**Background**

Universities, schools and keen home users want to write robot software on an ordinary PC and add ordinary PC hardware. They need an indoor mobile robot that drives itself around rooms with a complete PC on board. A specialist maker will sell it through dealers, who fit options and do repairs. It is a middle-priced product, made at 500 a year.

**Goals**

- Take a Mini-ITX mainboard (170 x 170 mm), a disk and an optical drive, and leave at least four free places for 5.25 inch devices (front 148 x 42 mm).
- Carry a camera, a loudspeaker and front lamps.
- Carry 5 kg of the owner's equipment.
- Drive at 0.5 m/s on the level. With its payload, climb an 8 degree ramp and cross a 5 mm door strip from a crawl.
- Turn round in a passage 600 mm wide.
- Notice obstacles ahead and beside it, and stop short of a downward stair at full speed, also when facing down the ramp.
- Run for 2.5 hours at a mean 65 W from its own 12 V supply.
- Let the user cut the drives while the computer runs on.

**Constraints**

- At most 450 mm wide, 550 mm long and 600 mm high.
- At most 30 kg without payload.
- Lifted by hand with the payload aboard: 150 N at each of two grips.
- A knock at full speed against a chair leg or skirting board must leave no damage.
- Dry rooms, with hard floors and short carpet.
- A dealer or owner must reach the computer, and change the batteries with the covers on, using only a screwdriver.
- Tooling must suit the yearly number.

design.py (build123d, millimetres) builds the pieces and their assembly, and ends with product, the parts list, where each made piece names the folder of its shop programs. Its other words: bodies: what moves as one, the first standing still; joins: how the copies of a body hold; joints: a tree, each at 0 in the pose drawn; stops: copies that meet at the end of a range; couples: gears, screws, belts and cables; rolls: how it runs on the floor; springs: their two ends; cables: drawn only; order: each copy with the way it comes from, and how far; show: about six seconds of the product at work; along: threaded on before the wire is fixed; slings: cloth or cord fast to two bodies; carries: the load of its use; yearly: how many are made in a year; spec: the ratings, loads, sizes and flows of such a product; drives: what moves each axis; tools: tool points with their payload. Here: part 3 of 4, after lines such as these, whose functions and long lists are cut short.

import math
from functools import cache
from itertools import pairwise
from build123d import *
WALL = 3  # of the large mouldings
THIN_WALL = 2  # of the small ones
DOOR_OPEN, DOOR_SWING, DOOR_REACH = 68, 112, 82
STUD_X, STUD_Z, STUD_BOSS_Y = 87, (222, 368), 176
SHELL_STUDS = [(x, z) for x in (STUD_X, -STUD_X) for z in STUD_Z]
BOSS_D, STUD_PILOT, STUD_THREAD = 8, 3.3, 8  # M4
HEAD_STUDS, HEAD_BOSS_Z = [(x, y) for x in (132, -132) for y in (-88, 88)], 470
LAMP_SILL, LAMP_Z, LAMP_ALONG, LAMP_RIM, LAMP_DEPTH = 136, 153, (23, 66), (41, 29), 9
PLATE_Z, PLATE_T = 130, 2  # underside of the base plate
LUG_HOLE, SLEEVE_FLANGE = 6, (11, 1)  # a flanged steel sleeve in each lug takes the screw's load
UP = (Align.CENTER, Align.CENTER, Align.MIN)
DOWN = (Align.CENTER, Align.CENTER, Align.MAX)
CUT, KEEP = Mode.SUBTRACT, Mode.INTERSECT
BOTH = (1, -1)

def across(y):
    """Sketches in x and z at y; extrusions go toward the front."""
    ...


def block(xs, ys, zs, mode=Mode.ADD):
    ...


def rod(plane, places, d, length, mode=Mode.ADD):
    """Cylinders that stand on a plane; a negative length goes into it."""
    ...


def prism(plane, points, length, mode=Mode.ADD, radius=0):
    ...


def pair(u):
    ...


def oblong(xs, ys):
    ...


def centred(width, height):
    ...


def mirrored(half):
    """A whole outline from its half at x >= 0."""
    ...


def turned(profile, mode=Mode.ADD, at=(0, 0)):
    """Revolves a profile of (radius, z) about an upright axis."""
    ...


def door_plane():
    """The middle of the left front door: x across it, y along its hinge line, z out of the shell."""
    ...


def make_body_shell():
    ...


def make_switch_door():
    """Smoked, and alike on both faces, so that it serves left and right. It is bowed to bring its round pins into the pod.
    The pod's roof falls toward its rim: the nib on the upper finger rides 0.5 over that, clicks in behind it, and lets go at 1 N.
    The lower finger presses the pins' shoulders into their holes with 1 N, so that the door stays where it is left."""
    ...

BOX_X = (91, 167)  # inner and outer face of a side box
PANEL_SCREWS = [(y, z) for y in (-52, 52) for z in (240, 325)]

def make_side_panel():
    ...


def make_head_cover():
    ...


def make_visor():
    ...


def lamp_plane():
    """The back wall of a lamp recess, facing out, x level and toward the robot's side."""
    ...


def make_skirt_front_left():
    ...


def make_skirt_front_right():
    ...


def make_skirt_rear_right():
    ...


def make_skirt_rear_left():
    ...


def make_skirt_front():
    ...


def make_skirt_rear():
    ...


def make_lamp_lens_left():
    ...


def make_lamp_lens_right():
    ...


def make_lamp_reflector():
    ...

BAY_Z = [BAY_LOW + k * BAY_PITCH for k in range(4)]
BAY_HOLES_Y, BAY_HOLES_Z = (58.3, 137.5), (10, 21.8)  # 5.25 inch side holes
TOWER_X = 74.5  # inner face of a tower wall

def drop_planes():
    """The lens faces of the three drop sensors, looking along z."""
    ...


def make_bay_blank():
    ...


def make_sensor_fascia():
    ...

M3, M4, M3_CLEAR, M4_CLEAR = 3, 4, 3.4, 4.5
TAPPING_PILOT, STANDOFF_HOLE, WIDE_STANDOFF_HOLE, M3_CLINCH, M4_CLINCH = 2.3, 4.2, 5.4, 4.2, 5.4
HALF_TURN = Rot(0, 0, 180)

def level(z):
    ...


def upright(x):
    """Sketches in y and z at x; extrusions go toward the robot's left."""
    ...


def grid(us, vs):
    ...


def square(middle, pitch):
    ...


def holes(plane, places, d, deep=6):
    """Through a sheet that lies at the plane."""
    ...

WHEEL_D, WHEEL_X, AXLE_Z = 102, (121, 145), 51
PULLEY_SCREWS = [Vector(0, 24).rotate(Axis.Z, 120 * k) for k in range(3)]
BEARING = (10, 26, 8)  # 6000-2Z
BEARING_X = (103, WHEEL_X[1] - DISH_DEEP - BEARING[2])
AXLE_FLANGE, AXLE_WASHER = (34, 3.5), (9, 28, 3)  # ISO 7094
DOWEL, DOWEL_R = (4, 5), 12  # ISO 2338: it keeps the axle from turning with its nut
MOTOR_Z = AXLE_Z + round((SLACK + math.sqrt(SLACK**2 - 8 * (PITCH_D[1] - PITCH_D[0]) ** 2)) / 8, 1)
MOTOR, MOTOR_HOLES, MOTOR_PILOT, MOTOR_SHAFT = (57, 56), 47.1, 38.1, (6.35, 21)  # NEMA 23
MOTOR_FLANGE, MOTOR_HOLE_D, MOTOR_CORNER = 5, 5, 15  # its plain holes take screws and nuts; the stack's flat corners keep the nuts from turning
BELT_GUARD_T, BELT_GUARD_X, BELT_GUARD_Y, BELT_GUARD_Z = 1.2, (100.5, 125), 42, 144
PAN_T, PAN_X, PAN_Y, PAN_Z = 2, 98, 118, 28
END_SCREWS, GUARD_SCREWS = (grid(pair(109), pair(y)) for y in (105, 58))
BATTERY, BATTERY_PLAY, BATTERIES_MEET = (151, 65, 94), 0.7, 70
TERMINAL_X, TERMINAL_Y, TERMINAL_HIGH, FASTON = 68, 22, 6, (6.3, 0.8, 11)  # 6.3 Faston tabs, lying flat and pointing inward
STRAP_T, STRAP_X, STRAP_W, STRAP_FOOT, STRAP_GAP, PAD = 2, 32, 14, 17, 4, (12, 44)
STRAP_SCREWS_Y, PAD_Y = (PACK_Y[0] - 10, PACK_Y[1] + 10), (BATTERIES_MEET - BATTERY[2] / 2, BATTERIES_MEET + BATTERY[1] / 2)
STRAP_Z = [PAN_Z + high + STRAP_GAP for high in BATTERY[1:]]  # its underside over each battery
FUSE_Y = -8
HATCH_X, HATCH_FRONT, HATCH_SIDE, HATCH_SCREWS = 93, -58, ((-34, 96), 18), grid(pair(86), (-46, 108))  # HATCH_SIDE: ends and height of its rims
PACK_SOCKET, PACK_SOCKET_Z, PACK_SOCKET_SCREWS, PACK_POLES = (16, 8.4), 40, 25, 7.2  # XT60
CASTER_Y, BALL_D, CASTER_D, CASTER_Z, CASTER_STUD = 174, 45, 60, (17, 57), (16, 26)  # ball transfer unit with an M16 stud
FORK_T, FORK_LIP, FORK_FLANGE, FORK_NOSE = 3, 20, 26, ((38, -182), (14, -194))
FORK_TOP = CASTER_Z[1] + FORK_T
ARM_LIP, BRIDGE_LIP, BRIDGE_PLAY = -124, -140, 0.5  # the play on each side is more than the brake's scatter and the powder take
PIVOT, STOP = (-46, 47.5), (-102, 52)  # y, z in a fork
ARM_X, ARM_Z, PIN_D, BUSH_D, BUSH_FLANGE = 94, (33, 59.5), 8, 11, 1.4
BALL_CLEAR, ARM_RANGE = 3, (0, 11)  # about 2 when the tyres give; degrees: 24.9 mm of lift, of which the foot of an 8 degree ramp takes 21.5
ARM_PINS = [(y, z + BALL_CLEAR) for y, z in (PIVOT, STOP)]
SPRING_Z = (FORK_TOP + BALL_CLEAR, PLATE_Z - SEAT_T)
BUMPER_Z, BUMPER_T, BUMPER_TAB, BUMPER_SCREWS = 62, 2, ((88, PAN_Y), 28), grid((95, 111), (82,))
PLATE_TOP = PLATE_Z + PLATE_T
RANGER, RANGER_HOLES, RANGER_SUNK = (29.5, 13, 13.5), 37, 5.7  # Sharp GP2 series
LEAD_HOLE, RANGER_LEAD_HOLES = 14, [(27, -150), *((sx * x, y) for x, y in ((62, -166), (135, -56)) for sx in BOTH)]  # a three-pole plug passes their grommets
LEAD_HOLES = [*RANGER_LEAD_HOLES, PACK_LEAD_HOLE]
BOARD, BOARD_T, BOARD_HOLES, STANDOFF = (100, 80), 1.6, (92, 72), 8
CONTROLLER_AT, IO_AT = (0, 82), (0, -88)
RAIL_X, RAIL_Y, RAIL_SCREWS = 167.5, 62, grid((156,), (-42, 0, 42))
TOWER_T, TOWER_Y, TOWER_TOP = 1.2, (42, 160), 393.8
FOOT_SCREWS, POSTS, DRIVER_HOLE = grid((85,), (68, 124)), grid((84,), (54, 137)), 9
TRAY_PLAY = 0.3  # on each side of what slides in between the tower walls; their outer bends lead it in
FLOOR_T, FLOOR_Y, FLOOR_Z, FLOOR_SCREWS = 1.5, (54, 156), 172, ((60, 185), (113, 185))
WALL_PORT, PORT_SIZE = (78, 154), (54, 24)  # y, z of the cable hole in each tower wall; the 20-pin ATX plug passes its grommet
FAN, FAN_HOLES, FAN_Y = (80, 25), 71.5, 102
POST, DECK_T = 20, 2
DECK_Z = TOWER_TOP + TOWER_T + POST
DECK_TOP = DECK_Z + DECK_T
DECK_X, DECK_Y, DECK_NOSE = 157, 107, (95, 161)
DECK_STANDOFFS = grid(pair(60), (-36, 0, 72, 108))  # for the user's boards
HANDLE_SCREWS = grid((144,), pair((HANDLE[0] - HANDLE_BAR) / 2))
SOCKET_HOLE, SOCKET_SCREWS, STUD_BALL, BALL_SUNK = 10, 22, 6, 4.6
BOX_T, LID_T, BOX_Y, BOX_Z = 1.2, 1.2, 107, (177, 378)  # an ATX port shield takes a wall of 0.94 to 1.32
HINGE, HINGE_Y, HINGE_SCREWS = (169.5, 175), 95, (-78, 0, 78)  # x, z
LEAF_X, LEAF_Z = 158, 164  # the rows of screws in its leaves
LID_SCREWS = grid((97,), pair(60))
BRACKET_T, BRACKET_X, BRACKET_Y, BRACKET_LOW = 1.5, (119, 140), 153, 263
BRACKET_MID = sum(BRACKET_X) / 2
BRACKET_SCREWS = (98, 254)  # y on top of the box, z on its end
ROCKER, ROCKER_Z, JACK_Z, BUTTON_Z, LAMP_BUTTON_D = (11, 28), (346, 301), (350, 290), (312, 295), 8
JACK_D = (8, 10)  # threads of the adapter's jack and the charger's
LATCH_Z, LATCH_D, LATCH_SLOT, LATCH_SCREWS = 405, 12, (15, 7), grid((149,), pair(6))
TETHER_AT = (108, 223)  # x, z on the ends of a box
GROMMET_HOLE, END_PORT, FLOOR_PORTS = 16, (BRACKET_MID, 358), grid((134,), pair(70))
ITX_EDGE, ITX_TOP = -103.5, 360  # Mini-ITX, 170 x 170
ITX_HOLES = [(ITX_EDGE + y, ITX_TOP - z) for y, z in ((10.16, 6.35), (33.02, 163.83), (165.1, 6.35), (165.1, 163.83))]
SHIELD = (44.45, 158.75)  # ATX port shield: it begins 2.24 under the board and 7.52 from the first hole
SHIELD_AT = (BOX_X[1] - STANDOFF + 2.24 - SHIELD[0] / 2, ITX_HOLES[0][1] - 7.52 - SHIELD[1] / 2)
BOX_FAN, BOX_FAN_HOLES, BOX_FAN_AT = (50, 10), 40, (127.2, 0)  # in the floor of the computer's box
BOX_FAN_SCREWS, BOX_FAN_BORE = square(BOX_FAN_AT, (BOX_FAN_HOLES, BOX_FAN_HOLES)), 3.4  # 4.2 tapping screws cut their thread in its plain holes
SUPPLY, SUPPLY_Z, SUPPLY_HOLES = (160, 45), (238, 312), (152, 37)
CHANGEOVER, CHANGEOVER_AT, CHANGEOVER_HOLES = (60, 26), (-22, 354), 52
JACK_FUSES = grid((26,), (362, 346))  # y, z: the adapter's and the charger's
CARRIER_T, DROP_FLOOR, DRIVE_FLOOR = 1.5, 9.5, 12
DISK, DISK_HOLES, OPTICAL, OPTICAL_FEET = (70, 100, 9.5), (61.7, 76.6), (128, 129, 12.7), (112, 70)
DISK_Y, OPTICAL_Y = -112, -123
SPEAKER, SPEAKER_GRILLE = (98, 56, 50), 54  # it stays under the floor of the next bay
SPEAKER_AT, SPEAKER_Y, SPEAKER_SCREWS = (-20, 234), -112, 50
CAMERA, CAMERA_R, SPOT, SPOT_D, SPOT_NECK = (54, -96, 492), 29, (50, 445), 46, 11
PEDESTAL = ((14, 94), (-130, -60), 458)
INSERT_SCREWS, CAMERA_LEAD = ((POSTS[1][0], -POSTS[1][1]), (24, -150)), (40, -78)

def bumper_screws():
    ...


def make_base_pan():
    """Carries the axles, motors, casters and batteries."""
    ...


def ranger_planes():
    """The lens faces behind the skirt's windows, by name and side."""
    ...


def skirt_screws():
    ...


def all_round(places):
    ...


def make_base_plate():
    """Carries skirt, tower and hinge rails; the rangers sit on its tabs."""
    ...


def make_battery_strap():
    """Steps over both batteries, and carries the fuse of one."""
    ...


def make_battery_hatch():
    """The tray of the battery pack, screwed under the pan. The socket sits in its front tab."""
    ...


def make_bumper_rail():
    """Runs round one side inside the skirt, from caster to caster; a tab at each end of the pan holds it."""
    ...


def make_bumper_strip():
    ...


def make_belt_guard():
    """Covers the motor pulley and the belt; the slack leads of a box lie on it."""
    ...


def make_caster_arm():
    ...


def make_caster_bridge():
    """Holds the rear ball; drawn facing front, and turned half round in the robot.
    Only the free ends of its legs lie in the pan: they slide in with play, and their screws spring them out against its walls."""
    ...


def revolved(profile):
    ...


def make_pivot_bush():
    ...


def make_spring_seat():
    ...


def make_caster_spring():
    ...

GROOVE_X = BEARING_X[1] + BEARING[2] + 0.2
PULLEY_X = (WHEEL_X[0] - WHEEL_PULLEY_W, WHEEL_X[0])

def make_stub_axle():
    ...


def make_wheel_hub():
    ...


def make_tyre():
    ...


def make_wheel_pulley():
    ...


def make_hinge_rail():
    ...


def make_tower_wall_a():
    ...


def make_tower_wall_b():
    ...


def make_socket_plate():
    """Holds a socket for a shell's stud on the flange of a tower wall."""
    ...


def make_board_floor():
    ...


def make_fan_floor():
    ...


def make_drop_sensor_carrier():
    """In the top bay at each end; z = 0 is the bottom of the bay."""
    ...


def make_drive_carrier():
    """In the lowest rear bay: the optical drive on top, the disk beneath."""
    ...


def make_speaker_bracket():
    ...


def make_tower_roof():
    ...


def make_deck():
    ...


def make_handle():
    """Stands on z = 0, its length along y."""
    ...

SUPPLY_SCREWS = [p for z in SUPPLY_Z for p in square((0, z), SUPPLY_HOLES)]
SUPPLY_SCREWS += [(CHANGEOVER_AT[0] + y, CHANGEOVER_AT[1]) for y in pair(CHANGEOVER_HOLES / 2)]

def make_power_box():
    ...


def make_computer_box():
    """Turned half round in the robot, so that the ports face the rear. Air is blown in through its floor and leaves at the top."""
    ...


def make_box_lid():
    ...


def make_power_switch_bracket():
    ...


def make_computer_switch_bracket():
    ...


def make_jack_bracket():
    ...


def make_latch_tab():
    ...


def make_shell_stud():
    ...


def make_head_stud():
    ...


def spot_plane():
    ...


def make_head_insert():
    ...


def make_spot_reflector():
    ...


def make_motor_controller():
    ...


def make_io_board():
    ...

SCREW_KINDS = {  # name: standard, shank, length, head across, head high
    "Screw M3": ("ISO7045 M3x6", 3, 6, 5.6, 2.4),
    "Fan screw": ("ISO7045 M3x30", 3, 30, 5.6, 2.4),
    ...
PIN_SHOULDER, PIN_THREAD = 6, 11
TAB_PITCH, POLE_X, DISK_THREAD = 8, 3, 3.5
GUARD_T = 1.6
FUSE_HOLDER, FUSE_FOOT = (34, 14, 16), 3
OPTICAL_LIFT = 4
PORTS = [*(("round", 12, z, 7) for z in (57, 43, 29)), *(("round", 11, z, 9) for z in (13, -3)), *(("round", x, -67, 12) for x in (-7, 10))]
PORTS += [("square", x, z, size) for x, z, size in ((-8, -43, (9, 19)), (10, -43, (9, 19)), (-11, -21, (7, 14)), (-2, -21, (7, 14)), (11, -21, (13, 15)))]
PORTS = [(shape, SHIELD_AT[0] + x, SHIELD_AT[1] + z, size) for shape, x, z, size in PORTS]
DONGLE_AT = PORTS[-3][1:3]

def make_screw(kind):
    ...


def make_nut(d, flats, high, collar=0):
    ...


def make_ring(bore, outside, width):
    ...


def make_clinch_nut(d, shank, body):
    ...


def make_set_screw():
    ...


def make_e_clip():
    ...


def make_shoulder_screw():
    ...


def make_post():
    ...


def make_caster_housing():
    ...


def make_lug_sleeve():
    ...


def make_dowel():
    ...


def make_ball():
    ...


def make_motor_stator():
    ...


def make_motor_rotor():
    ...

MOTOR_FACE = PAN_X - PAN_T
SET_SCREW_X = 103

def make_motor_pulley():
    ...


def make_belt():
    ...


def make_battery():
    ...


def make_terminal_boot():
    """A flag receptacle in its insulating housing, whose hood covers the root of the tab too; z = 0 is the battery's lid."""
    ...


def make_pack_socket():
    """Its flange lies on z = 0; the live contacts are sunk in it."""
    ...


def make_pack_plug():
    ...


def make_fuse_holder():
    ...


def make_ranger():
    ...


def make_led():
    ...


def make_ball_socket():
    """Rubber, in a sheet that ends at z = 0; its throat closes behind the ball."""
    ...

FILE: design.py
def hinge_leaf(moving):
    """Half of a piano hinge: knuckles in turn, and the fixed leaf has the pin."""
    (x, z), knuckle = HINGE, 2 * HINGE_Y / 9
    with BuildPart() as leaf:
        if moving:
            block((LEAF_X - 6, x), pair(HINGE_Y), (BOX_Z[0] - 1, BOX_Z[0]))
            holes(level(BOX_Z[0]), grid((LEAF_X,), HINGE_SCREWS), M3_CLEAR)
        else:
            block((RAIL_X, RAIL_X + 1), pair(HINGE_Y), (LEAF_Z - 6, z))
            holes(upright(RAIL_X), grid(HINGE_SCREWS, (LEAF_Z,)), M3_CLEAR)
        for k in range(9):
            start = across(HINGE_Y - k * knuckle)
            if k % 2 == moving:
                rod(start, [HINGE], 4, knuckle)
            else:
                rod(start.offset(-0.15), [HINGE], 4.4, knuckle + 0.3, CUT)
        rod(across(HINGE_Y), [HINGE], 2.1 if moving else 2, 2 * HINGE_Y, CUT if moving else Mode.ADD)
    return leaf.part


def make_latch_body():
    r = LATCH_D / 2 + 0.02
    return revolved([(2.55, -BRACKET_T), (r, -BRACKET_T), (r, 0), (r + 1.5, 0), (r + 1.5, 1.5), (2.55, 1.5)])


def make_latch_stud():
    pin = -BRACKET_T - DECK_T - 1.05
    with BuildPart() as stud:
        turned([(0, pin - 2.5), (1.5, pin - 2.5), (2.5, pin - 1.5), (2.5, 1.55), (4.5, 1.55), (4.5, 3.5), (0, 3.5)])
        prism(across(0.75), mirrored([(4, 3), (8, 6), (8, 11)]), 1.5)
        rod(upright(-5.75), [(0, pin)], 2, 11.5)
    return stud.part


def tether(sy):
    """Wire rope with an eye at each end, hanging slack while the box is shut."""
    (x, z), (y, low) = TETHER_AT, FLOOR_SCREWS[1]
    face, wall = BOX_Y + 0.75, TOWER_X + TOWER_T + 0.75
    way = [(x + 3, face, z - 3), (x + 16, face + 3, z - 24), (x + 22, face + 7, low - 10), (x + 6, y + 4, low - 29), (wall + 14, y + 2, low - 26), (wall + 3, y, low - 14), (wall, y, low - 4)]
    with BuildPart() as rope:
        with BuildLine() as line:
            Spline(*((a, sy * b, c) for a, b, c in way), tangents=((1, 0, -1), (0, 0, 1)))
        with BuildSketch(Plane(line.line @ 0, z_dir=line.line % 0)):
            Circle(0.6)
        sweep()
        for plane, place in ((across(sy * face), TETHER_AT), (upright(wall), (sy * y, low))):
            rod(plane.offset(-0.75), [place], 9.5, 1.5)
            holes(plane, [place], 3.2)
    return rope.part


def make_grommet(length, width, t):
    """For a round or oblong hole, in a sheet from z = 0 to t."""
    with BuildPart() as grommet:
        for grow, z, high, mode in ((0, 0, t, Mode.ADD), (4, -1.5, 1.5, Mode.ADD), (4, t, 1.5, Mode.ADD), (-4, -2, t + 4, CUT)):
            with BuildSketch(level(z)):
                if length > width:
                    SlotOverall(length + grow, width + grow)
                else:
                    Circle((width + grow) / 2)
            extrude(amount=high, mode=mode)
    return grommet.part


def make_battery_pad():
    """Drawn as it is squeezed, by a third."""
    with BuildPart() as pad:
        prism(level(-STRAP_GAP), centred(*PAD), STRAP_GAP)
    return pad.part


def snap_barbs(half, wide, t):
    """Two sprung barbs behind a panel that is t thick."""
    for k in BOTH:
        prism(upright(-wide / 2), [(k * (half - 0.5), -t), (k * (half + 0.5), -t), (k * (half - 0.5), -t - 5)], wide)


def make_rocker(lit, poles=1):
    width, high = ROCKER
    with BuildPart() as switch:
        block(pair(width / 2 - 0.1), pair(high / 2 - 0.1), (-16, 0))
        block(pair(7), pair(15.5), (0, 2))
        prism(upright(-5), [(-12, 2), (12, 2), (12, 6.5), (0, 3.5), (-12, 3)], 10)
        snap_barbs(high / 2, 6, BRACKET_T)
        with Locations(level(-16)):
            with Locations(*grid(pair(POLE_X) if poles > 1 else (0,), pair(TAB_PITCH))):
                Box(*FASTON[:2], 7, rotation=(0, 0, 90 * (poles > 1)), align=DOWN)
            if lit:  # the lamp's return
                Box(*FASTON[:2], 7, align=DOWN)
    return switch.part


def make_button(cap):
    r = LAMP_BUTTON_D / 2
    with BuildPart() as button:
        turned([(0, -13), (r - 0.1, -13), (r - 0.1, 0), (r + 1, 0), (r + 1, 1.5), (2.8, 1.5), (2.8, cap - 1), (1.8, cap), (0, cap)])
        snap_barbs(r, 2, BRACKET_T)
        block(pair(2), pair(0.3), (-18, -13))
    return button.part


def make_jack():
    return revolved([(0, -13), (3.25, -13), (3.25, -8), (4, -8), (4, 0), (5, 0), (5, 2), (2.8, 2), (2.8, -7), (0, -7)])


def make_charger_jack():
    """Too wide for the adapter's plug; it has an insulating washer."""
    r = JACK_D[1] / 2
    return revolved([(0, -13), (4, -13), (4, -8), (r, -8), (r, 0), (7, 0), (7, 1), (5.5, 1), (5.5, 4), (3.2, 4), (3.2, -7), (0, -7)])


def make_fan(size, pitch, bore):
    side, high = size
    hub, tip = 0.2 * side, 0.45 * side
    with BuildPart() as fan:
        prism(level(0), centred(side, side), high, radius=4)
        rod(level(0), [(0, 0)], 0.95 * side, high, CUT)
        rod(level(0), [(0, 0)], 2 * hub, high - 2)
        block(pair(side / 2), pair(2), (0, 2))
        block(pair(2), pair(side / 2), (0, 2))
        with Locations(*(Rot(0, 0, 360 / 7 * k) * Pos((hub + tip - 1) / 2, 0, high / 2 + 0.5) * Rot(35, 0, 0) for k in range(7))):
            Box(tip - hub + 1, 0.8 * high, 1)
        rod(level(0), square((0, 0), (pitch, pitch)), bore, high, CUT)
    return fan.part


def make_fan_guard():
    with BuildPart() as guard:
        for r in range(10, 39, 7):
            turned(oblong((r - 0.8, r + 0.8), (0, GUARD_T)))
        with Locations(Rot(0, 0, 45), Rot(0, 0, -45)):
            Box(FAN_HOLES * math.sqrt(2), 1.6, GUARD_T, align=UP)
        corners = square((0, 0), (FAN_HOLES, FAN_HOLES))
        rod(level(0), corners, 7.5, GUARD_T)
        holes(level(0), corners, 3.6)
    return guard.part


BOARD_X = BOX_X[1] - STANDOFF  # the face of the standoffs in a box


def port_shapes(plane, grow, length, mode):
    for shape, x, z, size in PORTS:
        if shape == "round":
            rod(plane, [(x, z)], size + 2 * grow, length, mode)
        else:
            prism(plane, oblong(*((c - s / 2 - grow, c + s / 2 + grow) for c, s in zip((x, z), size))), length, mode)


def make_mainboard():
    top = BOARD_X - BOARD_T
    with BuildPart() as board:
        block((top, BOARD_X), (ITX_EDGE, ITX_EDGE + 170), (ITX_TOP - 170, ITX_TOP))
        holes(upright(top), ITX_HOLES, 4)
        block((121, top), (ITX_EDGE - 1, ITX_EDGE + 22), (SHIELD_AT[1] - 75, SHIELD_AT[1] + 64))  # port stacks
        port_shapes(across(ITX_EDGE + 9), -0.4, 11, CUT)
        block((top - 6, top), (-50, 20), (240, 310))  # processor sink, with upright fins and its own fan
        with Locations(*((top - 16, y, 275) for y in range(-48, 20, 6))):
            Box(22, 1.5, 70)
        add(upright(top - 26.5).location * Pos(-15, 275) * Rot(180, 0, 0) * make_fan(BOX_FAN, BOX_FAN_HOLES, BOX_FAN_BORE))
        block((top - 34, top), (38, 42), (208, 342))  # memory
        block((top - 13, top), (53, 63), (240, 284))  # 20-pin ATX socket
        block((top - 9, top), (-70, 40), (345, 351))  # headers
    return board.part


def make_port_shield():
    (x, z), (wide, high), back = SHIELD_AT, SHIELD, BOX_T + 0.5 - BOX_Y
    with BuildPart() as shield:
        block((x - wide / 2 - 0.03, x + wide / 2 + 0.03), (-BOX_Y - 0.5, back), (z - high / 2, z + high / 2))
        block((x - wide / 2 - 1.5, x + wide / 2 + 1.5), (BOX_T - BOX_Y, back), (z - high / 2 - 1.5, z + high / 2 + 1.5))
        block((x - wide / 2 + 0.5, x + wide / 2 - 0.5), (-BOX_Y - 0.5, BOX_T - BOX_Y), (z - high / 2 + 0.5, z + high / 2 - 0.5), CUT)
        port_shapes(across(back + 0.5), 0, 4, CUT)
    return shield.part


def make_wireless_adapter():
    with BuildPart() as adapter:
        block(pair(3.12), (-4, 9), pair(6.6))
        prism(across(-4), centred(8, 16), 24, radius=2)
    return adapter.part


def make_supply():
    """Lies on z = 0, its length along x."""
    with BuildPart() as supply:
        prism(level(0), centred(*SUPPLY), BOARD_T)
        holes(level(0), square((0, 0), SUPPLY_HOLES), 3.2)
        block((-22, 22), (10, 20), (0, 14))  # ATX socket
        rod(level(0), grid((-45, -15, 15, 45), (-6,)), 16, 12)
        rod(level(0), grid((-30, 0, 30), (-14,)), 8, 15)
        block((58, 68), pair(12), (0, 11))  # input tabs
        block((-68, -58), pair(12), (0, 11))  # second output
    return supply.part


def make_changeover():
    """Lies on z = 0, its length along x."""
    with BuildPart() as module:
        prism(level(0), centred(*CHANGEOVER), BOARD_T)
        holes(level(0), grid(pair(CHANGEOVER_HOLES / 2), (0,)), 3.2)
        for sx in BOTH:
            block((sx * 14, sx * 22), pair(11), (0, 11))  # tabs
        with Locations(*grid(pair(6), pair(6))):
            Box(8, 7, 4, align=UP)
    return module.part


def make_disk():
    with BuildPart() as disk:
        prism(level(-DISK[2]), centred(*DISK[:2]), DISK[2], radius=2)
        rod(level(0), square((0, 0), DISK_HOLES), M3, -DISK_THREAD, CUT)
    return disk.part


def make_optical_drive():
    feet = square((0, 0), OPTICAL_FEET)
    with BuildPart() as drive:
        prism(level(OPTICAL_LIFT), centred(*OPTICAL[:2]), OPTICAL[2])
        block((20, 36), (-OPTICAL[1] / 2 - 1, 0), (OPTICAL_LIFT + 4, OPTICAL_LIFT + 8))  # eject key
        rod(level(0), feet, 7, OPTICAL_LIFT)
        rod(level(0), feet, M3, 6, CUT)
    return drive.part


def make_speaker():
    """Its back on z = 0, a perforated round grille in front."""
    (wide, high, deep), r = SPEAKER, SPEAKER_GRILLE / 2
    with BuildPart() as speaker:
        with BuildSketch():
            SlotOverall(wide, high)
        extrude(amount=deep)
        fillet(speaker.faces().sort_by(Axis.Z)[-1].edges(), 4)
        turned([(0, deep - 4), (r, deep - 4), (r, deep), (r - 1, deep + 3), (r - 3.5, deep + 5), (0, deep + 5)], at=(-10, 0))
        dots = [(-10 + ring * math.cos(a), ring * math.sin(a)) for ring, n in ((0, 1), (5.5, 6), (10.5, 12), (15.5, 16), (20.5, 20)) for a in (2 * math.pi * k / n for k in range(n))]
        rod(level(deep + 5), dots, 3, -5, CUT)
        rod(level(0), grid(pair(SPEAKER_SCREWS / 2), (0,)), M3, 7, CUT)
    return speaker.part


def make_webcam():
    with BuildPart() as camera:
        Sphere(CAMERA_R)
        rod(level(PEDESTAL[2] - CAMERA[2]), [(0, 0)], 20, 10)
        rod(across(0), [(0, 0)], 30, CAMERA_R + 2)
        rod(across(-CAMERA_R - 2), [(0, 0)], 22, -2, CUT)
        rod(across(-CAMERA_R), [(0, 0)], 9, -2, CUT)
        rod(level(PEDESTAL[2] - CAMERA[2]), [(0, 0)], M4, 8, CUT)
    return camera.part


# ---------------------------------------------------------------- where the pieces stand
HERE = Location()
X, Y, Z = Vector(1, 0, 0), Vector(0, 1, 0), Vector(0, 0, 1)
ALONG_X = Rot(0, 90, 0)
WHEEL_AT, MOTOR_AT = Pos(0, 0, AXLE_Z) * ALONG_X, Pos(0, 0, MOTOR_Z) * ALONG_X


def on(plane, places, way=1):
    """Places on a plane, with z out of it (or, with way = -1, into it)."""
    return [plane.location * Pos(*p) * Rot(90 - 90 * way, 0, 0) for p in places]


def twice(*places):
    """The places, and the same half a turn round the robot."""
    return [turn * p for turn in (HERE, HALF_TURN) for p in places]


def flipped(plane):
    """The mirror image of a plane's origin, x and z on the robot's right."""
    return Plane(*(Vector(-v.X, v.Y, v.Z) for v in (plane.origin, plane.x_dir, plane.z_dir)))


def on_tower_sides(places, lift=0):
    return [p for sx in BOTH for p in on(upright(sx * (TOWER_X + TOWER_T + lift)), places, sx)]


def ranger_screws(rangers):
    return [r * Pos(u, 0, 1.5 - RANGER[2]) for r in rangers for u in pair(RANGER_HOLES / 2)]


def bracket_screws(brackets):
    """Two for each bracket: on top of its box and on its end."""
    top = on(level(BOX_Z[1] + BRACKET_T), [(BRACKET_MID, -BRACKET_SCREWS[0])])
    return [b * p for b in brackets for p in (*top, *on(across(-BOX_Y - BRACKET_T), [(BRACKET_MID, BRACKET_SCREWS[1])]))]


OTHER_END = Pos(2 * BRACKET_MID, 0, 0) * HALF_TURN
BRACKETS = {"Power switch bracket": HERE, "Jack bracket": OTHER_END, "Computer switch bracket": HALF_TURN * OTHER_END}
BRACKET_FACE = across(-BRACKET_Y)
DOOR = door_plane()
RIGHT_DOOR = flipped(DOOR).location * Rot(180, 0, 0)
LAMPS = [p for plane in (lamp_plane(), flipped(lamp_plane())) for p in on(plane, grid(LAMP_ALONG, (0,)))]
SKIRT_RANGERS = [plane.location * HALF_TURN for name, plane in ranger_planes() if name != "corner"]
DROP_RANGERS = twice(*(Pos(0, 0, BAY_Z[3]) * plane.location * HALF_TURN for plane in drop_planes()))  # sockets down; three in front, then three behind
SOCKET_PLATES = twice(*on(across(-TOWER_Y[1]), SHELL_STUDS))
DRIVE_BAY = HALF_TURN * Pos(0, 0, BAY_Z[0])
ARM_AT = Pos(0, 0, BALL_CLEAR)
CASTERS = [fork * Pos(0, -CASTER_Y, 0) for fork in (ARM_AT, HALF_TURN)]

BATTERIES = [Pos(0, BATTERIES_MEET, PAN_Z + BATTERY[1] / 2) * Rot(90, 0, 0), Pos(0, PAD_Y[1], PAN_Z)]
BOOTS = [battery * Pos(0, y, BATTERY[2]) for battery in BATTERIES for y in pair(TERMINAL_Y)]  # minus and plus of each
STRAPS = [Pos(sx * STRAP_X, 0, 0) for sx in BOTH]
FUSES = [strap * Pos(0, FUSE_Y, STRAP_Z[0] + STRAP_T) for strap in STRAPS]
PACK_SOCKET_AT = on(across(HATCH_FRONT), [(0, PACK_SOCKET_Z)])[0]
MOTOR_SCREWS = square((0, MOTOR_Z), (MOTOR_HOLES, MOTOR_HOLES))
IO_Z, CONTROLLER_Z, FAN_Z = FLOOR_Z + STANDOFF, PLATE_Z + STANDOFF, FLOOR_Z + FLOOR_T

# Every fastener, by the job that it does. The copies of a kind are numbered in this order.
FASTENERS = {
    "Motor screw, thread lock": {"motors": twice(*on(upright(PAN_X), MOTOR_SCREWS))},
    "Motor nut": {"motor nuts": twice(*(p * Rot(0, 0, 45 * k) for p, k in zip(on(upright(MOTOR_FACE - MOTOR_FLANGE), MOTOR_SCREWS, -1), (1, -1, -1, 1))))},
    "Skirt screw": {"skirt": on(level(PLATE_Z - WALL - SLEEVE_FLANGE[1]), skirt_screws(), -1)},
    "Lug sleeve": {"sleeves": on(level(PLATE_Z - WALL), skirt_screws(), -1)},
    "Box fan screw": {"box fan": [HALF_TURN * p for p in on(level(BOX_Z[0]), BOX_FAN_SCREWS, -1)]},
    "Pack screw": {
        "straps": on(level(PAN_Z - PAN_T), grid((STRAP_X, -STRAP_X), STRAP_SCREWS_Y), -1),
        "hatch": on(level(PAN_Z - PAN_T), HATCH_SCREWS, -1),
    },
    "Screw M4": {
        "bridge": [p for sx in BOTH for p in on(upright(sx * PAN_X), [(-y, z) for y, z in (PIVOT, STOP)], sx)],
        "bumpers": twice(*on(upright(PAN_X + BUMPER_T), bumper_screws())),
        "plate": on(level(PLATE_TOP), END_SCREWS),
        "guards": on(level(PLATE_TOP + BELT_GUARD_T), GUARD_SCREWS),
        "rails": twice(*on(level(PLATE_TOP + PAN_T), RAIL_SCREWS)),
        "walls": on(level(PLATE_TOP + TOWER_T), all_round(FOOT_SCREWS)),
        "deck": on(level(DECK_TOP), [p for p in all_round(POSTS) if p != INSERT_SCREWS[0]]),
        "camera": on(level(PEDESTAL[2] - THIN_WALL - 0.5), [CAMERA[:2]], -1),
        "insert": on(level(DECK_TOP + THIN_WALL), INSERT_SCREWS),
    },
    "Screw M3": {
        "skirt rangers": ranger_screws(SKIRT_RANGERS),
        "drop rangers": ranger_screws(DROP_RANGERS),
        "controller": on(level(CONTROLLER_Z + BOARD_T), square(CONTROLLER_AT, BOARD_HOLES)),
        "io": on(level(IO_Z + BOARD_T), square(IO_AT, BOARD_HOLES)),
        "fuses": [fuse * Pos(0, 0, FUSE_FOOT) for fuse in FUSES],
        "pack socket": [PACK_SOCKET_AT * Pos(u, 0, 2) for u in pair(PACK_SOCKET_SCREWS / 2)],
        "floors": on_tower_sides([(sy * FLOOR_SCREWS[0][0], FLOOR_SCREWS[0][1]) for sy in BOTH]),
        "tethers": on_tower_sides([(sy * FLOOR_SCREWS[1][0], FLOOR_SCREWS[1][1]) for sy in BOTH], 1.5),
        "bays": on_tower_sides([*((sy * y, BAY_Z[3] + BAY_HOLES_Z[1]) for sy in BOTH for y in BAY_HOLES_Y), *((y, BAY_Z[0] + BAY_HOLES_Z[1]) for y in BAY_HOLES_Y), *((-BAY_HOLES_Y[1], BAY_Z[0] + z) for z in BAY_HOLES_Z)]),
        "optical": [DRIVE_BAY * p for p in on(level(DRIVE_FLOOR), square((0, OPTICAL_Y), OPTICAL_FEET), -1)],
        "speaker": on(across(SPEAKER_Y + CARRIER_T), [(SPEAKER_AT[0] + u, SPEAKER_AT[1]) for u in pair(SPEAKER_SCREWS / 2)], -1),
        "hinges": twice(*on(upright(RAIL_X + 1), grid(HINGE_SCREWS, (LEAF_Z,)))),
        "left boards": on(upright(BOARD_X - BOARD_T), SUPPLY_SCREWS, -1),
        "right boards": [HALF_TURN * p for p in on(upright(BOARD_X - BOARD_T), ITX_HOLES, -1)],
    },
    "Disk screw": {"disk": [DRIVE_BAY * p for p in on(level(DRIVE_FLOOR + CARRIER_T), square((0, DISK_Y), DISK_HOLES))]},
    "Tapping screw": {
        f"{side} {job}": [turn * p for p in places]
        for side, turn, brackets in (("left", HERE, (HERE, OTHER_END)), ("right", HALF_TURN, (OTHER_END,)))
        for job, places in {
            "lid": [*on(level(BOX_Z[1]), LID_SCREWS), *on(level(BOX_Z[0]), LID_SCREWS, -1)],
            "fittings": [*bracket_screws(brackets), *on(level(BOX_Z[1] + BRACKET_T), LATCH_SCREWS)],
            "leaf": on(level(BOX_Z[0] - 1), grid((LEAF_X,), HINGE_SCREWS), -1),
            "tethers": [p for sy in BOTH for p in on(across(sy * (BOX_Y + 1.5)), [TETHER_AT], -sy)],
        }.items()
    } | {
        "socket plates": [p * Pos(0, u, DECK_T) for p in SOCKET_PLATES for u in pair(SOCKET_SCREWS / 2)],
        "jack fuses": on(upright(BOX_X[1] - BOX_T - FUSE_FOOT), JACK_FUSES, -1),
    },
    "Panel screw": {f"{side} panel": [turn * p for p in on(upright(BOX_X[1] - BOX_T), PANEL_SCREWS, -1)] for side, turn in (("left", HERE), ("right", HALF_TURN))}
    | {"spring seat": on(level(PLATE_TOP), [(0, -CASTER_Y)])},
    "Pulley screw, thread lock": {f"{side} wheel": [turn * WHEEL_AT * p for p in on(level(PULLEY_X[0]), PULLEY_SCREWS, -1)] for side, turn in (("left", HERE), ("right", HALF_TURN))},
    "Handle screw": {"handles": twice(*on(level(DECK_Z), HANDLE_SCREWS, -1))},
    "Fan screw": {"fan": on(level(FAN_Z + FAN[1] + GUARD_T), square((0, FAN_Y), (FAN_HOLES, FAN_HOLES)))},
    "Board standoff": {
        "under controller": on(level(PLATE_Z), square(CONTROLLER_AT, BOARD_HOLES)),
        "under io": on(level(FLOOR_Z), square(IO_AT, BOARD_HOLES)),
        "left standoffs": on(upright(BOX_X[1]), SUPPLY_SCREWS, -1),
        "on deck": on(level(DECK_Z), DECK_STANDOFFS),
    },
    "Mainboard standoff": {"right standoffs": [HALF_TURN * p for p in on(upright(BOX_X[1]), ITX_HOLES, -1)]},
    "Grommet": {
        f"{side} grommets": [turn * p for sy in ends for p in on(across(sy * BOX_Y), [END_PORT], sy)]
        for side, turn, ends in (("left", HERE, BOTH), ("right", HALF_TURN, (1,)))
    },
    "Wall grommet": {
        "tower ports": twice(*on(upright(TOWER_X), grid(pair(WALL_PORT[0]), WALL_PORT[1:]))),
        **{f"{side} ports": [turn * p * Rot(0, 0, 90) for p in on(level(BOX_Z[0]), FLOOR_PORTS)] for side, turn in (("left", HERE), ("right", HALF_TURN))},
    },
}
JACKS = on(across(BRACKET_Y), grid((BRACKET_MID,), JACK_Z), -1)
SHOULDER_SCREWS = [p for sx in BOTH for p in on(upright(sx * (MOTOR_FACE - PIN_SHOULDER)), ARM_PINS, -sx)]


def clinched(grips):
    """Nuts for the screws of some jobs, behind what each job's screws pass through."""
    heads = {name: places for kind in FASTENERS.values() for name, places in kind.items()}
    return {f"{name} nuts": [p * Pos(0, 0, -grip) * Rot(180, 0, 0) for p in heads[name]] for name, grip in grips.items()}


FASTENERS["Clinch nut M4"] = {"post nuts": on(level(TOWER_TOP - TOWER_T), all_round(POSTS), -1)} | clinched({
    **dict.fromkeys(("straps", "hatch", "bumpers", "plate", "rails"), 2 * PAN_T),
    "bridge": PAN_T + BRIDGE_PLAY + FORK_T, "guards": BELT_GUARD_T + PLATE_T + PAN_T, "skirt": SLEEVE_FLANGE[1] + WALL + PLATE_T, "walls": TOWER_T + PLATE_T})
FASTENERS["Clinch nut M3"] = clinched({"hinges": 1 + PAN_T, "floors": TOWER_T + TRAY_PLAY + FLOOR_T, "tethers": 1.5 + TOWER_T + TRAY_PLAY + FLOOR_T})


def every(kind, piece):
    return [place * piece for places in FASTENERS[kind].values() for place in places]


def screws(kind):
    return every(kind, make_screw(kind))


def copies(places, piece):
    return [place * piece for place in places]


if __name__ == "__main__":
    assembly = Compound(children=[
        HERE * make_base_pan(),  # Base pan-1
        HERE * make_base_plate(),  # Base plate-1
        *copies(twice(WHEEL_AT), make_stub_axle()),  # Stub axle
        *copies(twice(WHEEL_AT * Pos(-DOWEL_R, 0, MOTOR_FACE + 0.1)), make_dowel()),  # Axle dowel
        *copies(twice(WHEEL_AT * Pos(0, 0, MOTOR_FACE - AXLE_WASHER[2])), make_ring(*AXLE_WASHER)),  # Axle washer
        *copies(twice(WHEEL_AT * Pos(0, 0, MOTOR_FACE - AXLE_WASHER[2]) * Rot(180, 0, 0)), make_nut(8, 13, 6.8, 2.4)),  # Axle nut
        *copies(twice(*(WHEEL_AT * Pos(0, 0, x) for x in BEARING_X)), make_ring(BEARING[0], 15.1, BEARING[2])),  # Bearing inner ring
        *copies(twice(*(WHEEL_AT * Pos(0, 0, x) for x in BEARING_X)), make_ring(15.2, *BEARING[1:])),  # Bearing outer ring
        *copies(twice(WHEEL_AT * Pos(0, 0, GROOVE_X + 0.03)), make_e_clip()),  # Axle clip
        *copies(twice(WHEEL_AT), make_wheel_hub()),  # Wheel hub
        *copies(twice(WHEEL_AT), make_tyre()),  # Tyre
        *copies(twice(WHEEL_AT), make_wheel_pulley()),  # Wheel pulley
        *copies(twice(MOTOR_AT * Pos(0, 0, MOTOR_FACE)), make_motor_stator()),  # Motor stator
        *copies(twice(MOTOR_AT * Pos(0, 0, MOTOR_FACE)), make_motor_rotor()),  # Motor rotor
        *copies(twice(MOTOR_AT), make_motor_pulley()),  # Motor pulley
        *copies(twice(Pos(SET_SCREW_X, 0, MOTOR_Z + MOTOR_SHAFT[0] / 2 - 0.5 + 5)), make_set_screw()),  # Set screw, thread lock
        *copies(twice(HERE), make_belt()),  # Belt
        *copies(twice(HERE), make_belt_guard()),  # Belt guard
        ARM_AT * make_caster_arm(),  # Caster arm-1
        HALF_TURN * make_caster_bridge(),  # Caster bridge-1
        *copies(CASTERS, make_caster_housing()),  # Caster housing
        *copies([c * Pos(0, 0, BALL_D / 2) for c in CASTERS], make_ball()),  # Caster ball
        *copies([c * Pos(0, 0, FORK_TOP) for c in CASTERS], make_nut(CASTER_STUD[0], 24, 14.8, 4.8)),  # Caster nut
        *copies([p for sx in BOTH for p in on(upright(sx * (ARM_X + BUSH_FLANGE)), ARM_PINS[:1], -sx)], make_pivot_bush()),  # Pivot bush
        *copies(SHOULDER_SCREWS, make_shoulder_screw()),  # Shoulder screw
        *copies([p * Pos(0, 0, -PIN_SHOULDER - PAN_T) * Rot(180, 0, 0) for p in SHOULDER_SCREWS], make_nut(6, 10, 5.2, 1.8)),  # Pivot nut
        on(level(PLATE_Z), [(0, -CASTER_Y)], -1)[0] * make_spring_seat(),  # Spring seat-1
        Pos(0, -CASTER_Y, SPRING_Z[0]) * make_caster_spring(),  # Caster spring-1
        *copies(twice(HERE), make_bumper_rail()),  # Bumper rail
        *copies(twice(HERE), make_bumper_strip()),  # Bumper strip
        *copies(BATTERIES, make_battery()),  # Battery
        *copies(BOOTS, make_terminal_boot()),  # Terminal boot
        *copies(STRAPS, make_battery_strap()),  # Battery strap
        *copies([strap * Pos(0, y, z) for strap in STRAPS for y, z in zip(PAD_Y, STRAP_Z)], make_battery_pad()),  # Battery pad
        HERE * make_battery_hatch(),  # Battery hatch-1
        *copies(FUSES, make_fuse_holder()),  # Fuse holder
        PACK_SOCKET_AT * make_pack_socket(),  # Pack socket-1
        PACK_SOCKET_AT * make_pack_plug(),  # Pack plug-1
        Pos(*CONTROLLER_AT, CONTROLLER_Z) * make_motor_controller(),  # Motor controller board-1
        Pos(*IO_AT, IO_Z) * make_io_board(),  # IO board-1
        *copies([*SKIRT_RANGERS, *DROP_RANGERS], make_ranger()),  # Infrared sensor
        HERE * make_skirt_front(),  # Skirt front-1
        HALF_TURN * make_skirt_rear(),  # Skirt rear-1
        HERE * make_skirt_front_left(),  # Skirt front left-1
        HERE * make_skirt_front_right(),  # Skirt front right-1
        HALF_TURN * make_skirt_rear_left(),  # Skirt rear left-1
        HALF_TURN * make_skirt_rear_right(),  # Skirt rear right-1
        HERE * make_lamp_lens_left(),  # Lamp lens left-1
        HERE * make_lamp_lens_right(),  # Lamp lens right-1
        *copies(LAMPS, make_lamp_reflector()),  # Lamp reflector
        *copies([*(p * Pos(0, 0, -LAMP_DEPTH - 1) for p in LAMPS), spot_plane().location * Pos(0, 0, -5)], make_led()),  # LED
        *copies(twice(HERE), make_hinge_rail()),  # Hinge rail
        *copies(twice(HERE), make_tower_wall_a()),  # Tower wall A
        *copies(twice(HERE), make_tower_wall_b()),  # Tower wall B
        *copies(SOCKET_PLATES, make_socket_plate()),  # Socket plate
        *copies([*(p * Rot(180, 0, 0) for p in SOCKET_PLATES), *on(level(DECK_Z), HEAD_STUDS, -1)], make_ball_socket()),  # Ball socket
        HERE * make_board_floor(),  # Board floor-1
        HERE * make_fan_floor(),  # Fan floor-1
        Pos(0, FAN_Y, FAN_Z) * make_fan(FAN, FAN_HOLES, 4.3),  # Fan-1
        Pos(0, FAN_Y, FAN_Z + FAN[1]) * make_fan_guard(),  # Fan guard-1
        *copies(twice(Pos(0, 0, BAY_Z[3])), make_drop_sensor_carrier()),  # Drop sensor carrier
        *copies(twice(Pos(0, 0, BAY_Z[3])), make_sensor_fascia()),  # Sensor fascia
        *copies(twice(*(Pos(0, 0, z) for z in BAY_Z[1:3])), make_bay_blank()),  # Bay blank
        Pos(0, 0, BAY_Z[0]) * make_speaker_bracket(),  # Speaker bracket-1
        on(across(SPEAKER_Y), [SPEAKER_AT])[0] * make_speaker(),  # Speaker-1
        DRIVE_BAY * make_drive_carrier(),  # Drive carrier-1
        DRIVE_BAY * Pos(0, DISK_Y, DRIVE_FLOOR) * make_disk(),  # Hard disk-1
        DRIVE_BAY * Pos(0, OPTICAL_Y, DRIVE_FLOOR + CARRIER_T) * make_optical_drive(),  # Optical drive-1
        HERE * make_tower_roof(),  # Tower roof-1
        *copies(on(level(TOWER_TOP + TOWER_T), all_round(POSTS)), make_post()),  # Deck post
        HERE * make_deck(),  # Deck-1
        *copies(twice(Pos(0, 0, DECK_TOP)), make_handle()),  # Handle
        HERE * make_head_insert(),  # Head insert-1
        Pos(*CAMERA) * make_webcam(),  # Webcam-1
        spot_plane().location * make_spot_reflector(),  # Spot reflector-1
        HERE * make_power_box(),  # Power box-1
        HALF_TURN * make_computer_box(),  # Computer box-1
        *copies(twice(HERE), make_box_lid()),  # Box lid
        *copies(twice(HERE), make_side_panel()),  # Side panel
        *copies(twice(HERE), hinge_leaf(moving=False)),  # Hinge fixed leaf
        *copies(twice(HERE), hinge_leaf(moving=True)),  # Hinge moving leaf
        *copies(twice(HERE), make_latch_tab()),  # Latch tab
        *copies(twice(Pos(DECK_X + BRACKET_T, 0, LATCH_Z) * ALONG_X), make_latch_body()),  # Latch body
        *copies(twice(Pos(DECK_X + BRACKET_T, 0, LATCH_Z) * ALONG_X), make_latch_stud()),  # Latch stud
        *copies(twice(HERE), tether(-1)),  # Tether A
        *copies(twice(HERE), tether(1)),  # Tether B
        BRACKETS["Power switch bracket"] * make_power_switch_bracket(),  # Power switch bracket-1
        BRACKETS["Jack bracket"] * make_jack_bracket(),  # Jack bracket-1
        BRACKETS["Computer switch bracket"] * make_computer_switch_bracket(),  # Computer switch bracket-1
        on(BRACKET_FACE, [(BRACKET_MID, ROCKER_Z[0])])[0] * make_rocker(lit=True, poles=2),  # Main switch-1
        on(BRACKET_FACE, [(BRACKET_MID, ROCKER_Z[1])])[0] * make_rocker(lit=True),  # Controller switch-1
        on(BRACKET_FACE, [(-BRACKET_MID, ROCKER_Z[0])])[0] * make_rocker(lit=False),  # Reset switch-1
        on(BRACKET_FACE, [(-BRACKET_MID, BUTTON_Z[0])])[0] * make_button(5),  # Power button-1
        on(BRACKET_FACE, [(-BRACKET_MID, BUTTON_Z[1])])[0] * make_button(3.5),  # Disk lamp-1
        JACKS[0] * make_jack(),  # Jack-1
        JACKS[0] * Pos(0, 0, -BRACKET_T) * Rot(180, 0, 0) * make_nut(JACK_D[0], 13, 4),  # Jack nut-1
        JACKS[1] * make_charger_jack(),  # Charger jack-1
        JACKS[1] * Pos(0, 0, -BRACKET_T) * Rot(180, 0, 0) * make_nut(JACK_D[1], 16, 5),  # Charger jack nut-1
        *copies([p * Rot(0, 0, -90) for p in on(upright(BOX_X[1] - BOX_T), JACK_FUSES, -1)], make_fuse_holder()),  # Jack fuse holder
        on(upright(BOARD_X), [CHANGEOVER_AT], -1)[0] * make_changeover(),  # Changeover module-1
        *copies(on(upright(BOARD_X), grid((0,), SUPPLY_Z), -1), make_supply()),  # Power supply
        HALF_TURN * make_mainboard(),  # Mainboard-1
        HALF_TURN * make_port_shield(),  # Port shield-1
        HALF_TURN * Pos(*BOX_FAN_AT, BOX_Z[0] + BOX_T) * make_fan(BOX_FAN, BOX_FAN_HOLES, BOX_FAN_BORE),  # Box fan-1
        HALF_TURN * Pos(DONGLE_AT[0], ITX_EDGE, DONGLE_AT[1]) * make_wireless_adapter(),  # Wireless adapter-1
        *copies(twice(HERE), make_body_shell()),  # Body shell
        *copies([DOOR.location * Rot(0, DOOR_OPEN * math.copysign(1, DOOR.z_dir.Y), 0), RIGHT_DOOR, HALF_TURN * DOOR.location, HALF_TURN * RIGHT_DOOR], make_switch_door()),  # Switch door
        *copies(twice(*on(across(-STUD_BOSS_Y), SHELL_STUDS, -1)), make_shell_stud()),  # Shell stud
        HERE * make_head_cover(),  # Head cover-1
        HERE * make_visor(),  # Visor-1
        *copies(on(level(HEAD_BOSS_Z), HEAD_STUDS, -1), make_head_stud()),  # Head stud
        *every("Board standoff", make_ring(M3, STANDOFF_HOLE, STANDOFF)),  # Board standoff
        *every("Mainboard standoff", make_ring(M3, WIDE_STANDOFF_HOLE, STANDOFF)),  # Mainboard standoff
        *every("Grommet", make_grommet(GROMMET_HOLE, GROMMET_HOLE, BOX_T)),  # Grommet
        *copies(on(level(PLATE_Z), LEAD_HOLES), make_grommet(LEAD_HOLE, LEAD_HOLE, PLATE_T)),  # Plate grommet
        *every("Wall grommet", make_grommet(*PORT_SIZE, TOWER_T)),  # Wall grommet
        *every("Clinch nut M3", make_clinch_nut(M3, M3_CLINCH, 6.3)),  # Clinch nut M3
        *every("Clinch nut M4", make_clinch_nut(M4, M4_CLINCH, 7.9)),  # Clinch nut M4
        *screws("Screw M3"),  # Screw M3
        *screws("Screw M4"),  # Screw M4
        *screws("Pack screw"),  # Pack screw
        *screws("Tapping screw"),  # Tapping screw
        *screws("Panel screw"),  # Panel screw
        *screws("Disk screw"),  # Disk screw
        *screws("Motor screw, thread lock"),  # Motor screw, thread lock
        *screws("Pulley screw, thread lock"),  # Pulley screw, thread lock
        *screws("Handle screw"),  # Handle screw
        *screws("Fan screw"),  # Fan screw
        *screws("Skirt screw"),  # Skirt screw
        *screws("Box fan screw"),  # Box fan screw
        *every("Lug sleeve", make_lug_sleeve()),  # Lug sleeve
        *every("Motor nut", make_nut(M4, 7, 3.2)),  # Motor nut
    ])


# ---------------------------------------------------------------- the product
def made(name, material, finish, **words):
    return {name: {"folder": name.lower().replace(" ", "_"), "material": material, "finish": finish, **words}}


def family(material, finish, *names):
    return {key: piece for name in names for key, piece in made(name, material, finish).items()}


def bought(what, finish, material, grams, **words):
    return {"bought": what, "finish": finish, "material": material, "grams": grams, **words}


def thread(d, start, end, male=False):
    return {"male": male, "d": d, "pitch": {3: 0.5, 4: 0.7, 6: 1, 10: 1, 12: 1, 16: 2}[d], "from": list(start), "to": list(end)}


def tapped(d, places, start, end):
    return [thread(d, (*p, start), (*p, end)) for p in places]


def some(name, *numbers):
    return [f"{name}-{n}" for n in numbers]


def job(name):
    """The copies that do one job of FASTENERS, with their places."""
    kind = next(k for k, jobs in FASTENERS.items() if name in jobs)
    listed = [(key, place) for key, places in FASTENERS[kind].items() for place in places]
    return {f"{kind}-{n}": place for n, (key, place) in enumerate(listed, 1) if key == name}


def jobs(*names):
    return [copy for name in names for copy in job(name)]


def axis_of(place):
    return Plane(place).z_dir


def xyz(vector):
    return [round(v, 4) for v in vector]


def put(names, way, travel=60, **words):
    return {"put": [names] if isinstance(names, str) else list(names), "from": xyz(way), "travel": travel, **words}


def fit(*names, travel=12, way=1, only=slice(None)):
    """Steps that drive in the fasteners of some jobs, one step for each direction."""
    steps = {}
    for name in names:
        for copy, place in list(job(name).items())[only]:
            steps.setdefault(tuple(xyz(axis_of(place) * way)), []).append(copy)
    return [put(group, direction, travel) for direction, group in steps.items()]


def unit(name, first, *steps):
    return {"group": name, "steps": [{"put": [first]}, *steps]}


def wall_at(x, y):
    return f"Tower wall {'A' if x * y < 0 else 'B'}-{1 if x > 0 else 2}"


SIDES = (("left", 1, 1), ("right", 2, -1))
BOXES = {"left": "Power box-1", "right": "Computer box-1"}
SHELLS = (("front shell", 1, -1), ("rear shell", 2, 1))
DOORS = (("left front door", 1, 1), ("right front door", -1, 1), ("right rear door", 1, -1), ("left rear door", -1, -1))
UNDRESSED = {"head": 130, "front shell": 240, "rear shell": 240}
STUD_END = [thread(4, (0, 0, 0), (0, 0, -STUD_THREAD), male=True)]
STEPPER = "NEMA 23 hybrid stepper motor 57 x 56, 1.8 deg, 1.26 N m, 2.8 A, 0.9 ohm, 2.5 mH"
CASTER = "ball transfer unit, 45 mm acetal ball on recirculating balls, with felt wiper and dirt outlet, M16 stud, 500 N"
SHEET, WHITE, GREY = "galvanised steel DX51D", "#f1ede6 plastic", "#c4c2bc plastic"

PIECES = {
    **made("Body shell", "ABS", WHITE, threads=[thread(4, (x, -STUD_BOSS_Y, z), (x, -STUD_BOSS_Y - STUD_THREAD - 1.5, z)) for x, z in SHELL_STUDS]),
    **made("Head cover", "ABS", WHITE, threads=tapped(4, HEAD_STUDS, HEAD_BOSS_Z, HEAD_BOSS_Z + STUD_THREAD + 1.5)),
    **family("ABS", WHITE, "Side panel", "Skirt front", "Skirt rear", "Skirt front left", "Skirt front right", "Skirt rear left", "Skirt rear right"),
    **family("ABS", GREY, "Sensor fascia", "Bay blank", "Head insert"),
    **family("PC", "clear", "Visor", "Lamp lens left", "Lamp lens right"),
    **made("Lamp reflector", "ABS", "chrome"),
    **made("Switch door", "PC", "#16161a plastic", flexible=True),
    **family("mild steel S235", "black paint", "Base pan", "Base plate", "Caster arm", "Caster bridge", "Hinge rail", "Battery hatch", "Bumper rail"),
    **family(SHEET, "zinc steel", "Battery strap", "Tower wall A", "Tower wall B", "Board floor", "Fan floor", "Tower roof", "Deck", "Drop sensor carrier", "Drive carrier", "Speaker bracket"),
    **family(SHEET, "zinc steel", "Power box", "Computer box", "Box lid", "Power switch bracket", "Computer switch bracket", "Jack bracket", "Latch tab", "Socket plate", "Belt guard"),
    **family("aluminium 6061-T6", "aluminium", "Handle", "Wheel hub", "Wheel pulley", "Spot reflector"),
    **made("Stub axle", "steel C45", "zinc steel"),
    **made("Shell stud", "free-cutting steel 11SMnPb30", "zinc steel", threads=STUD_END),
    **made("Head stud", "free-cutting steel 11SMnPb30", "zinc steel", threads=STUD_END),
    **made("Pivot bush", "phosphor bronze", "bronze"),
    **made("Spring seat", "PA6", "black plastic"),
    **made("Caster spring", "spring steel", "blackened steel"),
    **made("Tyre", "TPU", "#3a3428 plastic"),
    **family("FR4", "green plastic", "Motor controller board", "IO board"),
    "Motor stator": bought(STEPPER, "black paint", "steel", 500),
    "Motor nut": {"bought": "ISO4032 M4"},
    "Motor rotor": bought(STEPPER, "steel", "steel", 200),
    "Motor pulley": bought("HTD 5M timing pulley, 14 teeth, flanged, bore 6.35", "aluminium", "aluminium", 14, threads=[thread(4, (-8.5, 0, SET_SCREW_X), (-3, 0, SET_SCREW_X))]),
    "Belt": bought("HTD 320-5M-9 toothed belt, 5 mm pitch", "black rubber", "rubber CR", 12),
    "Bearing inner ring": {"bought": "BEARING 6000"},
    "Bearing outer ring": {"bought": "BEARING 6000"},
    "Axle washer": bought("large washer ISO 7094 M8, 28 x 3", "zinc steel", "steel", 13),
    "Axle nut": {"bought": "ISO7040 M8"},
    "Axle dowel": {"bought": "ISO2338 4x5"},
    "Axle clip": {"bought": "DIN6799 8"},
    "Set screw, thread lock": {"bought": "ISO4026 M4x5"},
    "Caster housing": bought(CASTER, "blackened steel", "steel", 400, threads=[thread(16, (0, 0, CASTER_Z[1]), (0, 0, CASTER_Z[1] + CASTER_STUD[1]), male=True)]),
    "Caster ball": bought(CASTER, "#202020 plastic", "acetal (POM)", 67),
    "Caster nut": {"bought": "ISO7040 M16"},
    "Bumper strip": bought("rubber edge protector with a 6 mm nose, for 2 mm sheet, 540 long", "black rubber", "rubber EPDM", 32),
    "Lug sleeve": bought("knurled flanged compression limiter for M4, 6 x 3, flange 11 x 1", "zinc steel", "steel", 1),
    "Shoulder screw": bought("shoulder screw ISO 7379 8 x 6, M6", "blackened steel", "steel", 10, threads=[thread(6, (0, 0, -PIN_SHOULDER), (0, 0, -PIN_SHOULDER - PIN_THREAD), male=True)]),
    "Pivot nut": {"bought": "ISO7040 M6"},
    "Battery": bought("sealed lead-acid battery 12 V 9 Ah", "black plastic", "ABS", 2650),
    "Terminal boot": bought("fully insulated flag receptacle 6.3", "#2050b0 plastic", "PA6", 1),
    "Pack socket": bought("XT60 panel socket, keyed, 30 A, contacts shrouded", "#e0b820 plastic", "PA6", 6),
    "Pack plug": bought("XT60 cable plug, keyed, 30 A", "#e0b820 plastic", "PA6", 4),
    "Fuse holder": bought("blade fuse holder with 7.5 A fuse", "black plastic", "PA6", 14),
    "Jack fuse holder": bought("blade fuse holder with 5 A fuse", "black plastic", "PA6", 14),
    "Changeover module": bought("ideal-diode ORing module 60 x 26, two inputs, 5 to 30 V, 15 A", "green plastic", "FR4", 16),
    "Infrared sensor": bought("infrared range sensor, 10 to 80 cm, analogue, 5 V 33 mA", "black plastic", "ABS", 4),
    "LED": {"bought": "LED 5"},
    "Clinch nut M3": {"bought": "CLINCH M3"},
    "Clinch nut M4": {"bought": "CLINCH M4"},
    "Board standoff": {"bought": "STANDOFF M3x8"},
    "Mainboard standoff": bought("self-clinching standoff M3 x 8 with 5.4 barrel", "zinc steel", "steel", 1, threads=tapped(3, [(0, 0)], STANDOFF, 0)),
    "Ball socket": bought("rubber socket for a 6 mm ball stud", "black rubber", "rubber EPDM", 1),
    "Deck post": bought("hexagon spacer M4 x 20, male and female", "zinc steel", "steel", 6, threads=[thread(4, (0, 0, 0), (0, 0, -6), male=True), thread(4, (0, 0, POST), (0, 0, POST - 10))]),
    "Fan": bought("fan 80 x 25, 12 V 1.5 W", "black plastic", "PBT", 80),
    "Box fan": bought("fan 50 x 10 with 3.4 holes, 12 V 1 W", "black plastic", "PBT", 20),
    "Fan guard": bought("wire fan guard 80", "chrome", "steel", 16),
    "Speaker": bought("amplified loudspeaker 5 V 2 W", "#cfc8bc plastic", "ABS", 190, threads=tapped(3, grid(pair(SPEAKER_SCREWS / 2), (0,)), 0, 7)),
    "Hard disk": bought("2.5 inch hard disk 80 GB, 5 V 2.5 W", "aluminium", "aluminium", 100, threads=tapped(3, square((0, 0), DISK_HOLES), 0, -DISK_THREAD)),
    "Optical drive": bought("slim optical drive with mounting feet, 5 V 5 W", "dark grey paint", "steel", 180, threads=tapped(3, square((0, 0), OPTICAL_FEET), 0, 6)),

    "Webcam": bought("USB webcam, 5 V 1 W", "black plastic", "ABS", 90, threads=tapped(4, [(0, 0)], PEDESTAL[2] - CAMERA[2], PEDESTAL[2] - CAMERA[2] + 8)),
    "Hinge fixed leaf": bought("piano hinge 190 x 35", "blackened steel", "steel", 34),
    "Hinge moving leaf": bought("piano hinge 190 x 35", "blackened steel", "steel", 30),
    "Latch body": bought("self-clinching quarter-turn fastener with wing head", "zinc steel", "steel", 3),
    "Latch stud": bought("self-clinching quarter-turn fastener with wing head", "zinc steel", "steel", 5),
    "Tether A": bought("steel cord lanyard 1.2 x 150 with two eyes", "steel", "cord, stainless steel", 3, flexible=True),
    "Tether B": bought("steel cord lanyard 1.2 x 150 with two eyes at the other hand", "steel", "cord, stainless steel", 3, flexible=True),
    "Main switch": bought("lit snap-in double-pole rocker switch 12 to 24 V, 16 A", "#e0301e plastic", "PA6", 8),
    "Controller switch": bought("lit snap-in rocker switch 12 to 24 V, 16 A, green", "#20b060 plastic", "PA6", 8),
    "Reset switch": bought("momentary snap-in rocker switch 3 A", "black plastic", "PA6", 8),
    "Power button": bought("snap-in push button switch 1 A", "#207050 plastic", "PA6", 3),
    "Disk lamp": bought("snap-in LED indicator 5 V", "#c8b030 plastic", "PA6", 2),
    "Jack": {"bought": "JACK 5.5x2.1"},
    "Jack nut": {"bought": "ISO4035 M8x1"},
    "Charger jack": bought("DC panel socket 6.3 x 3.0, 5 A, M10 x 1", "steel", "brass", 9, threads=[thread(10, (0, 0, 0), (0, 0, -8), male=True)]),
    "Charger jack nut": {"bought": "ISO4035 M10x1"},
    "Power supply": bought("vehicle DC-DC ATX supply 160 x 45, 6 to 24 V in, 3.3 V, 5 V and 12 V out, 160 W, with low-battery cut-off", "green plastic", "FR4", 120),
    "Mainboard": bought("Mini-ITX mainboard 170 x 170 with processor, fan-cooled sink and 1 GB, 12 V 30 W", "green plastic", "FR4", 540),
    "Port shield": bought("ATX port shield", "stainless steel", "stainless steel 304", 20),
    "Wireless adapter": bought("USB wireless adapter 5 V", "black plastic", "ABS", 6),
    "Grommet": bought("rubber grommet for a 16 mm hole", "black rubber", "rubber EPDM", 1),
    "Plate grommet": bought("rubber grommet for a 14 mm hole", "black rubber", "rubber EPDM", 1),
    "Wall grommet": bought("oblong rubber grommet for a 54 x 24 hole", "black rubber", "rubber EPDM", 3),
    "Battery pad": bought("self-adhesive foam tape 12 x 6", "black rubber", "foam", 1),
    **{name: {"bought": kind[0]} for name, kind in SCREW_KINDS.items()},
}

BODIES = {
    "base": ["Base pan-1"],
    **{f"{side} wheel": [*some("Bearing outer ring", 2 * n - 1, 2 * n), *(f"{p}-{n}" for p in ("Wheel hub", "Tyre", "Wheel pulley")), *job(f"{side} wheel")] for side, n, _ in SIDES},
    **{f"{side} rotor": [f"{p}-{n}" for p in ("Motor rotor", "Motor pulley", "Set screw, thread lock")] for side, n, _ in SIDES},
    # the spring stands on the arm, and its upper end stays with the base
    "caster arm": ["Caster arm-1", "Caster housing-1", "Caster nut-1", "Caster spring-1", *some("Pivot bush", 1, 2)],
    "front ball": ["Caster ball-1"],
    "rear ball": ["Caster ball-2"],
    **{f"{side} box": [BOXES[side], *(f"{p}-{n}" for p in ("Box lid", "Side panel", "Hinge moving leaf", "Latch tab", "Latch body")), *jobs(*(f"{side} {j}" for j in ("lid", "fittings", "leaf", "tethers", "panel", "boards", "standoffs", "grommets", "ports")))] for side, n, _ in SIDES},
    **{f"{side} latch": [f"Latch stud-{n}"] for side, n, _ in SIDES},
    **{name: [f"Body shell-{n}", *some("Shell stud", *range(4 * n - 3, 4 * n + 1))] for name, n, _ in SHELLS},
    **{name: [f"Switch door-{n}"] for n, (name, _, _) in enumerate(DOORS, 1)},
    "head": ["Head cover-1", "Visor-1", *some("Head stud", 1, 2, 3, 4)],
}
BODIES["left box"] += [f"{p}-1" for p in ("Power switch bracket", "Jack bracket", "Main switch", "Controller switch", "Jack", "Jack nut", "Charger jack", "Charger jack nut", "Changeover module")]
BODIES["left box"] += [*some("Power supply", 1, 2), *some("Jack fuse holder", 1, 2), *job("jack fuses")]
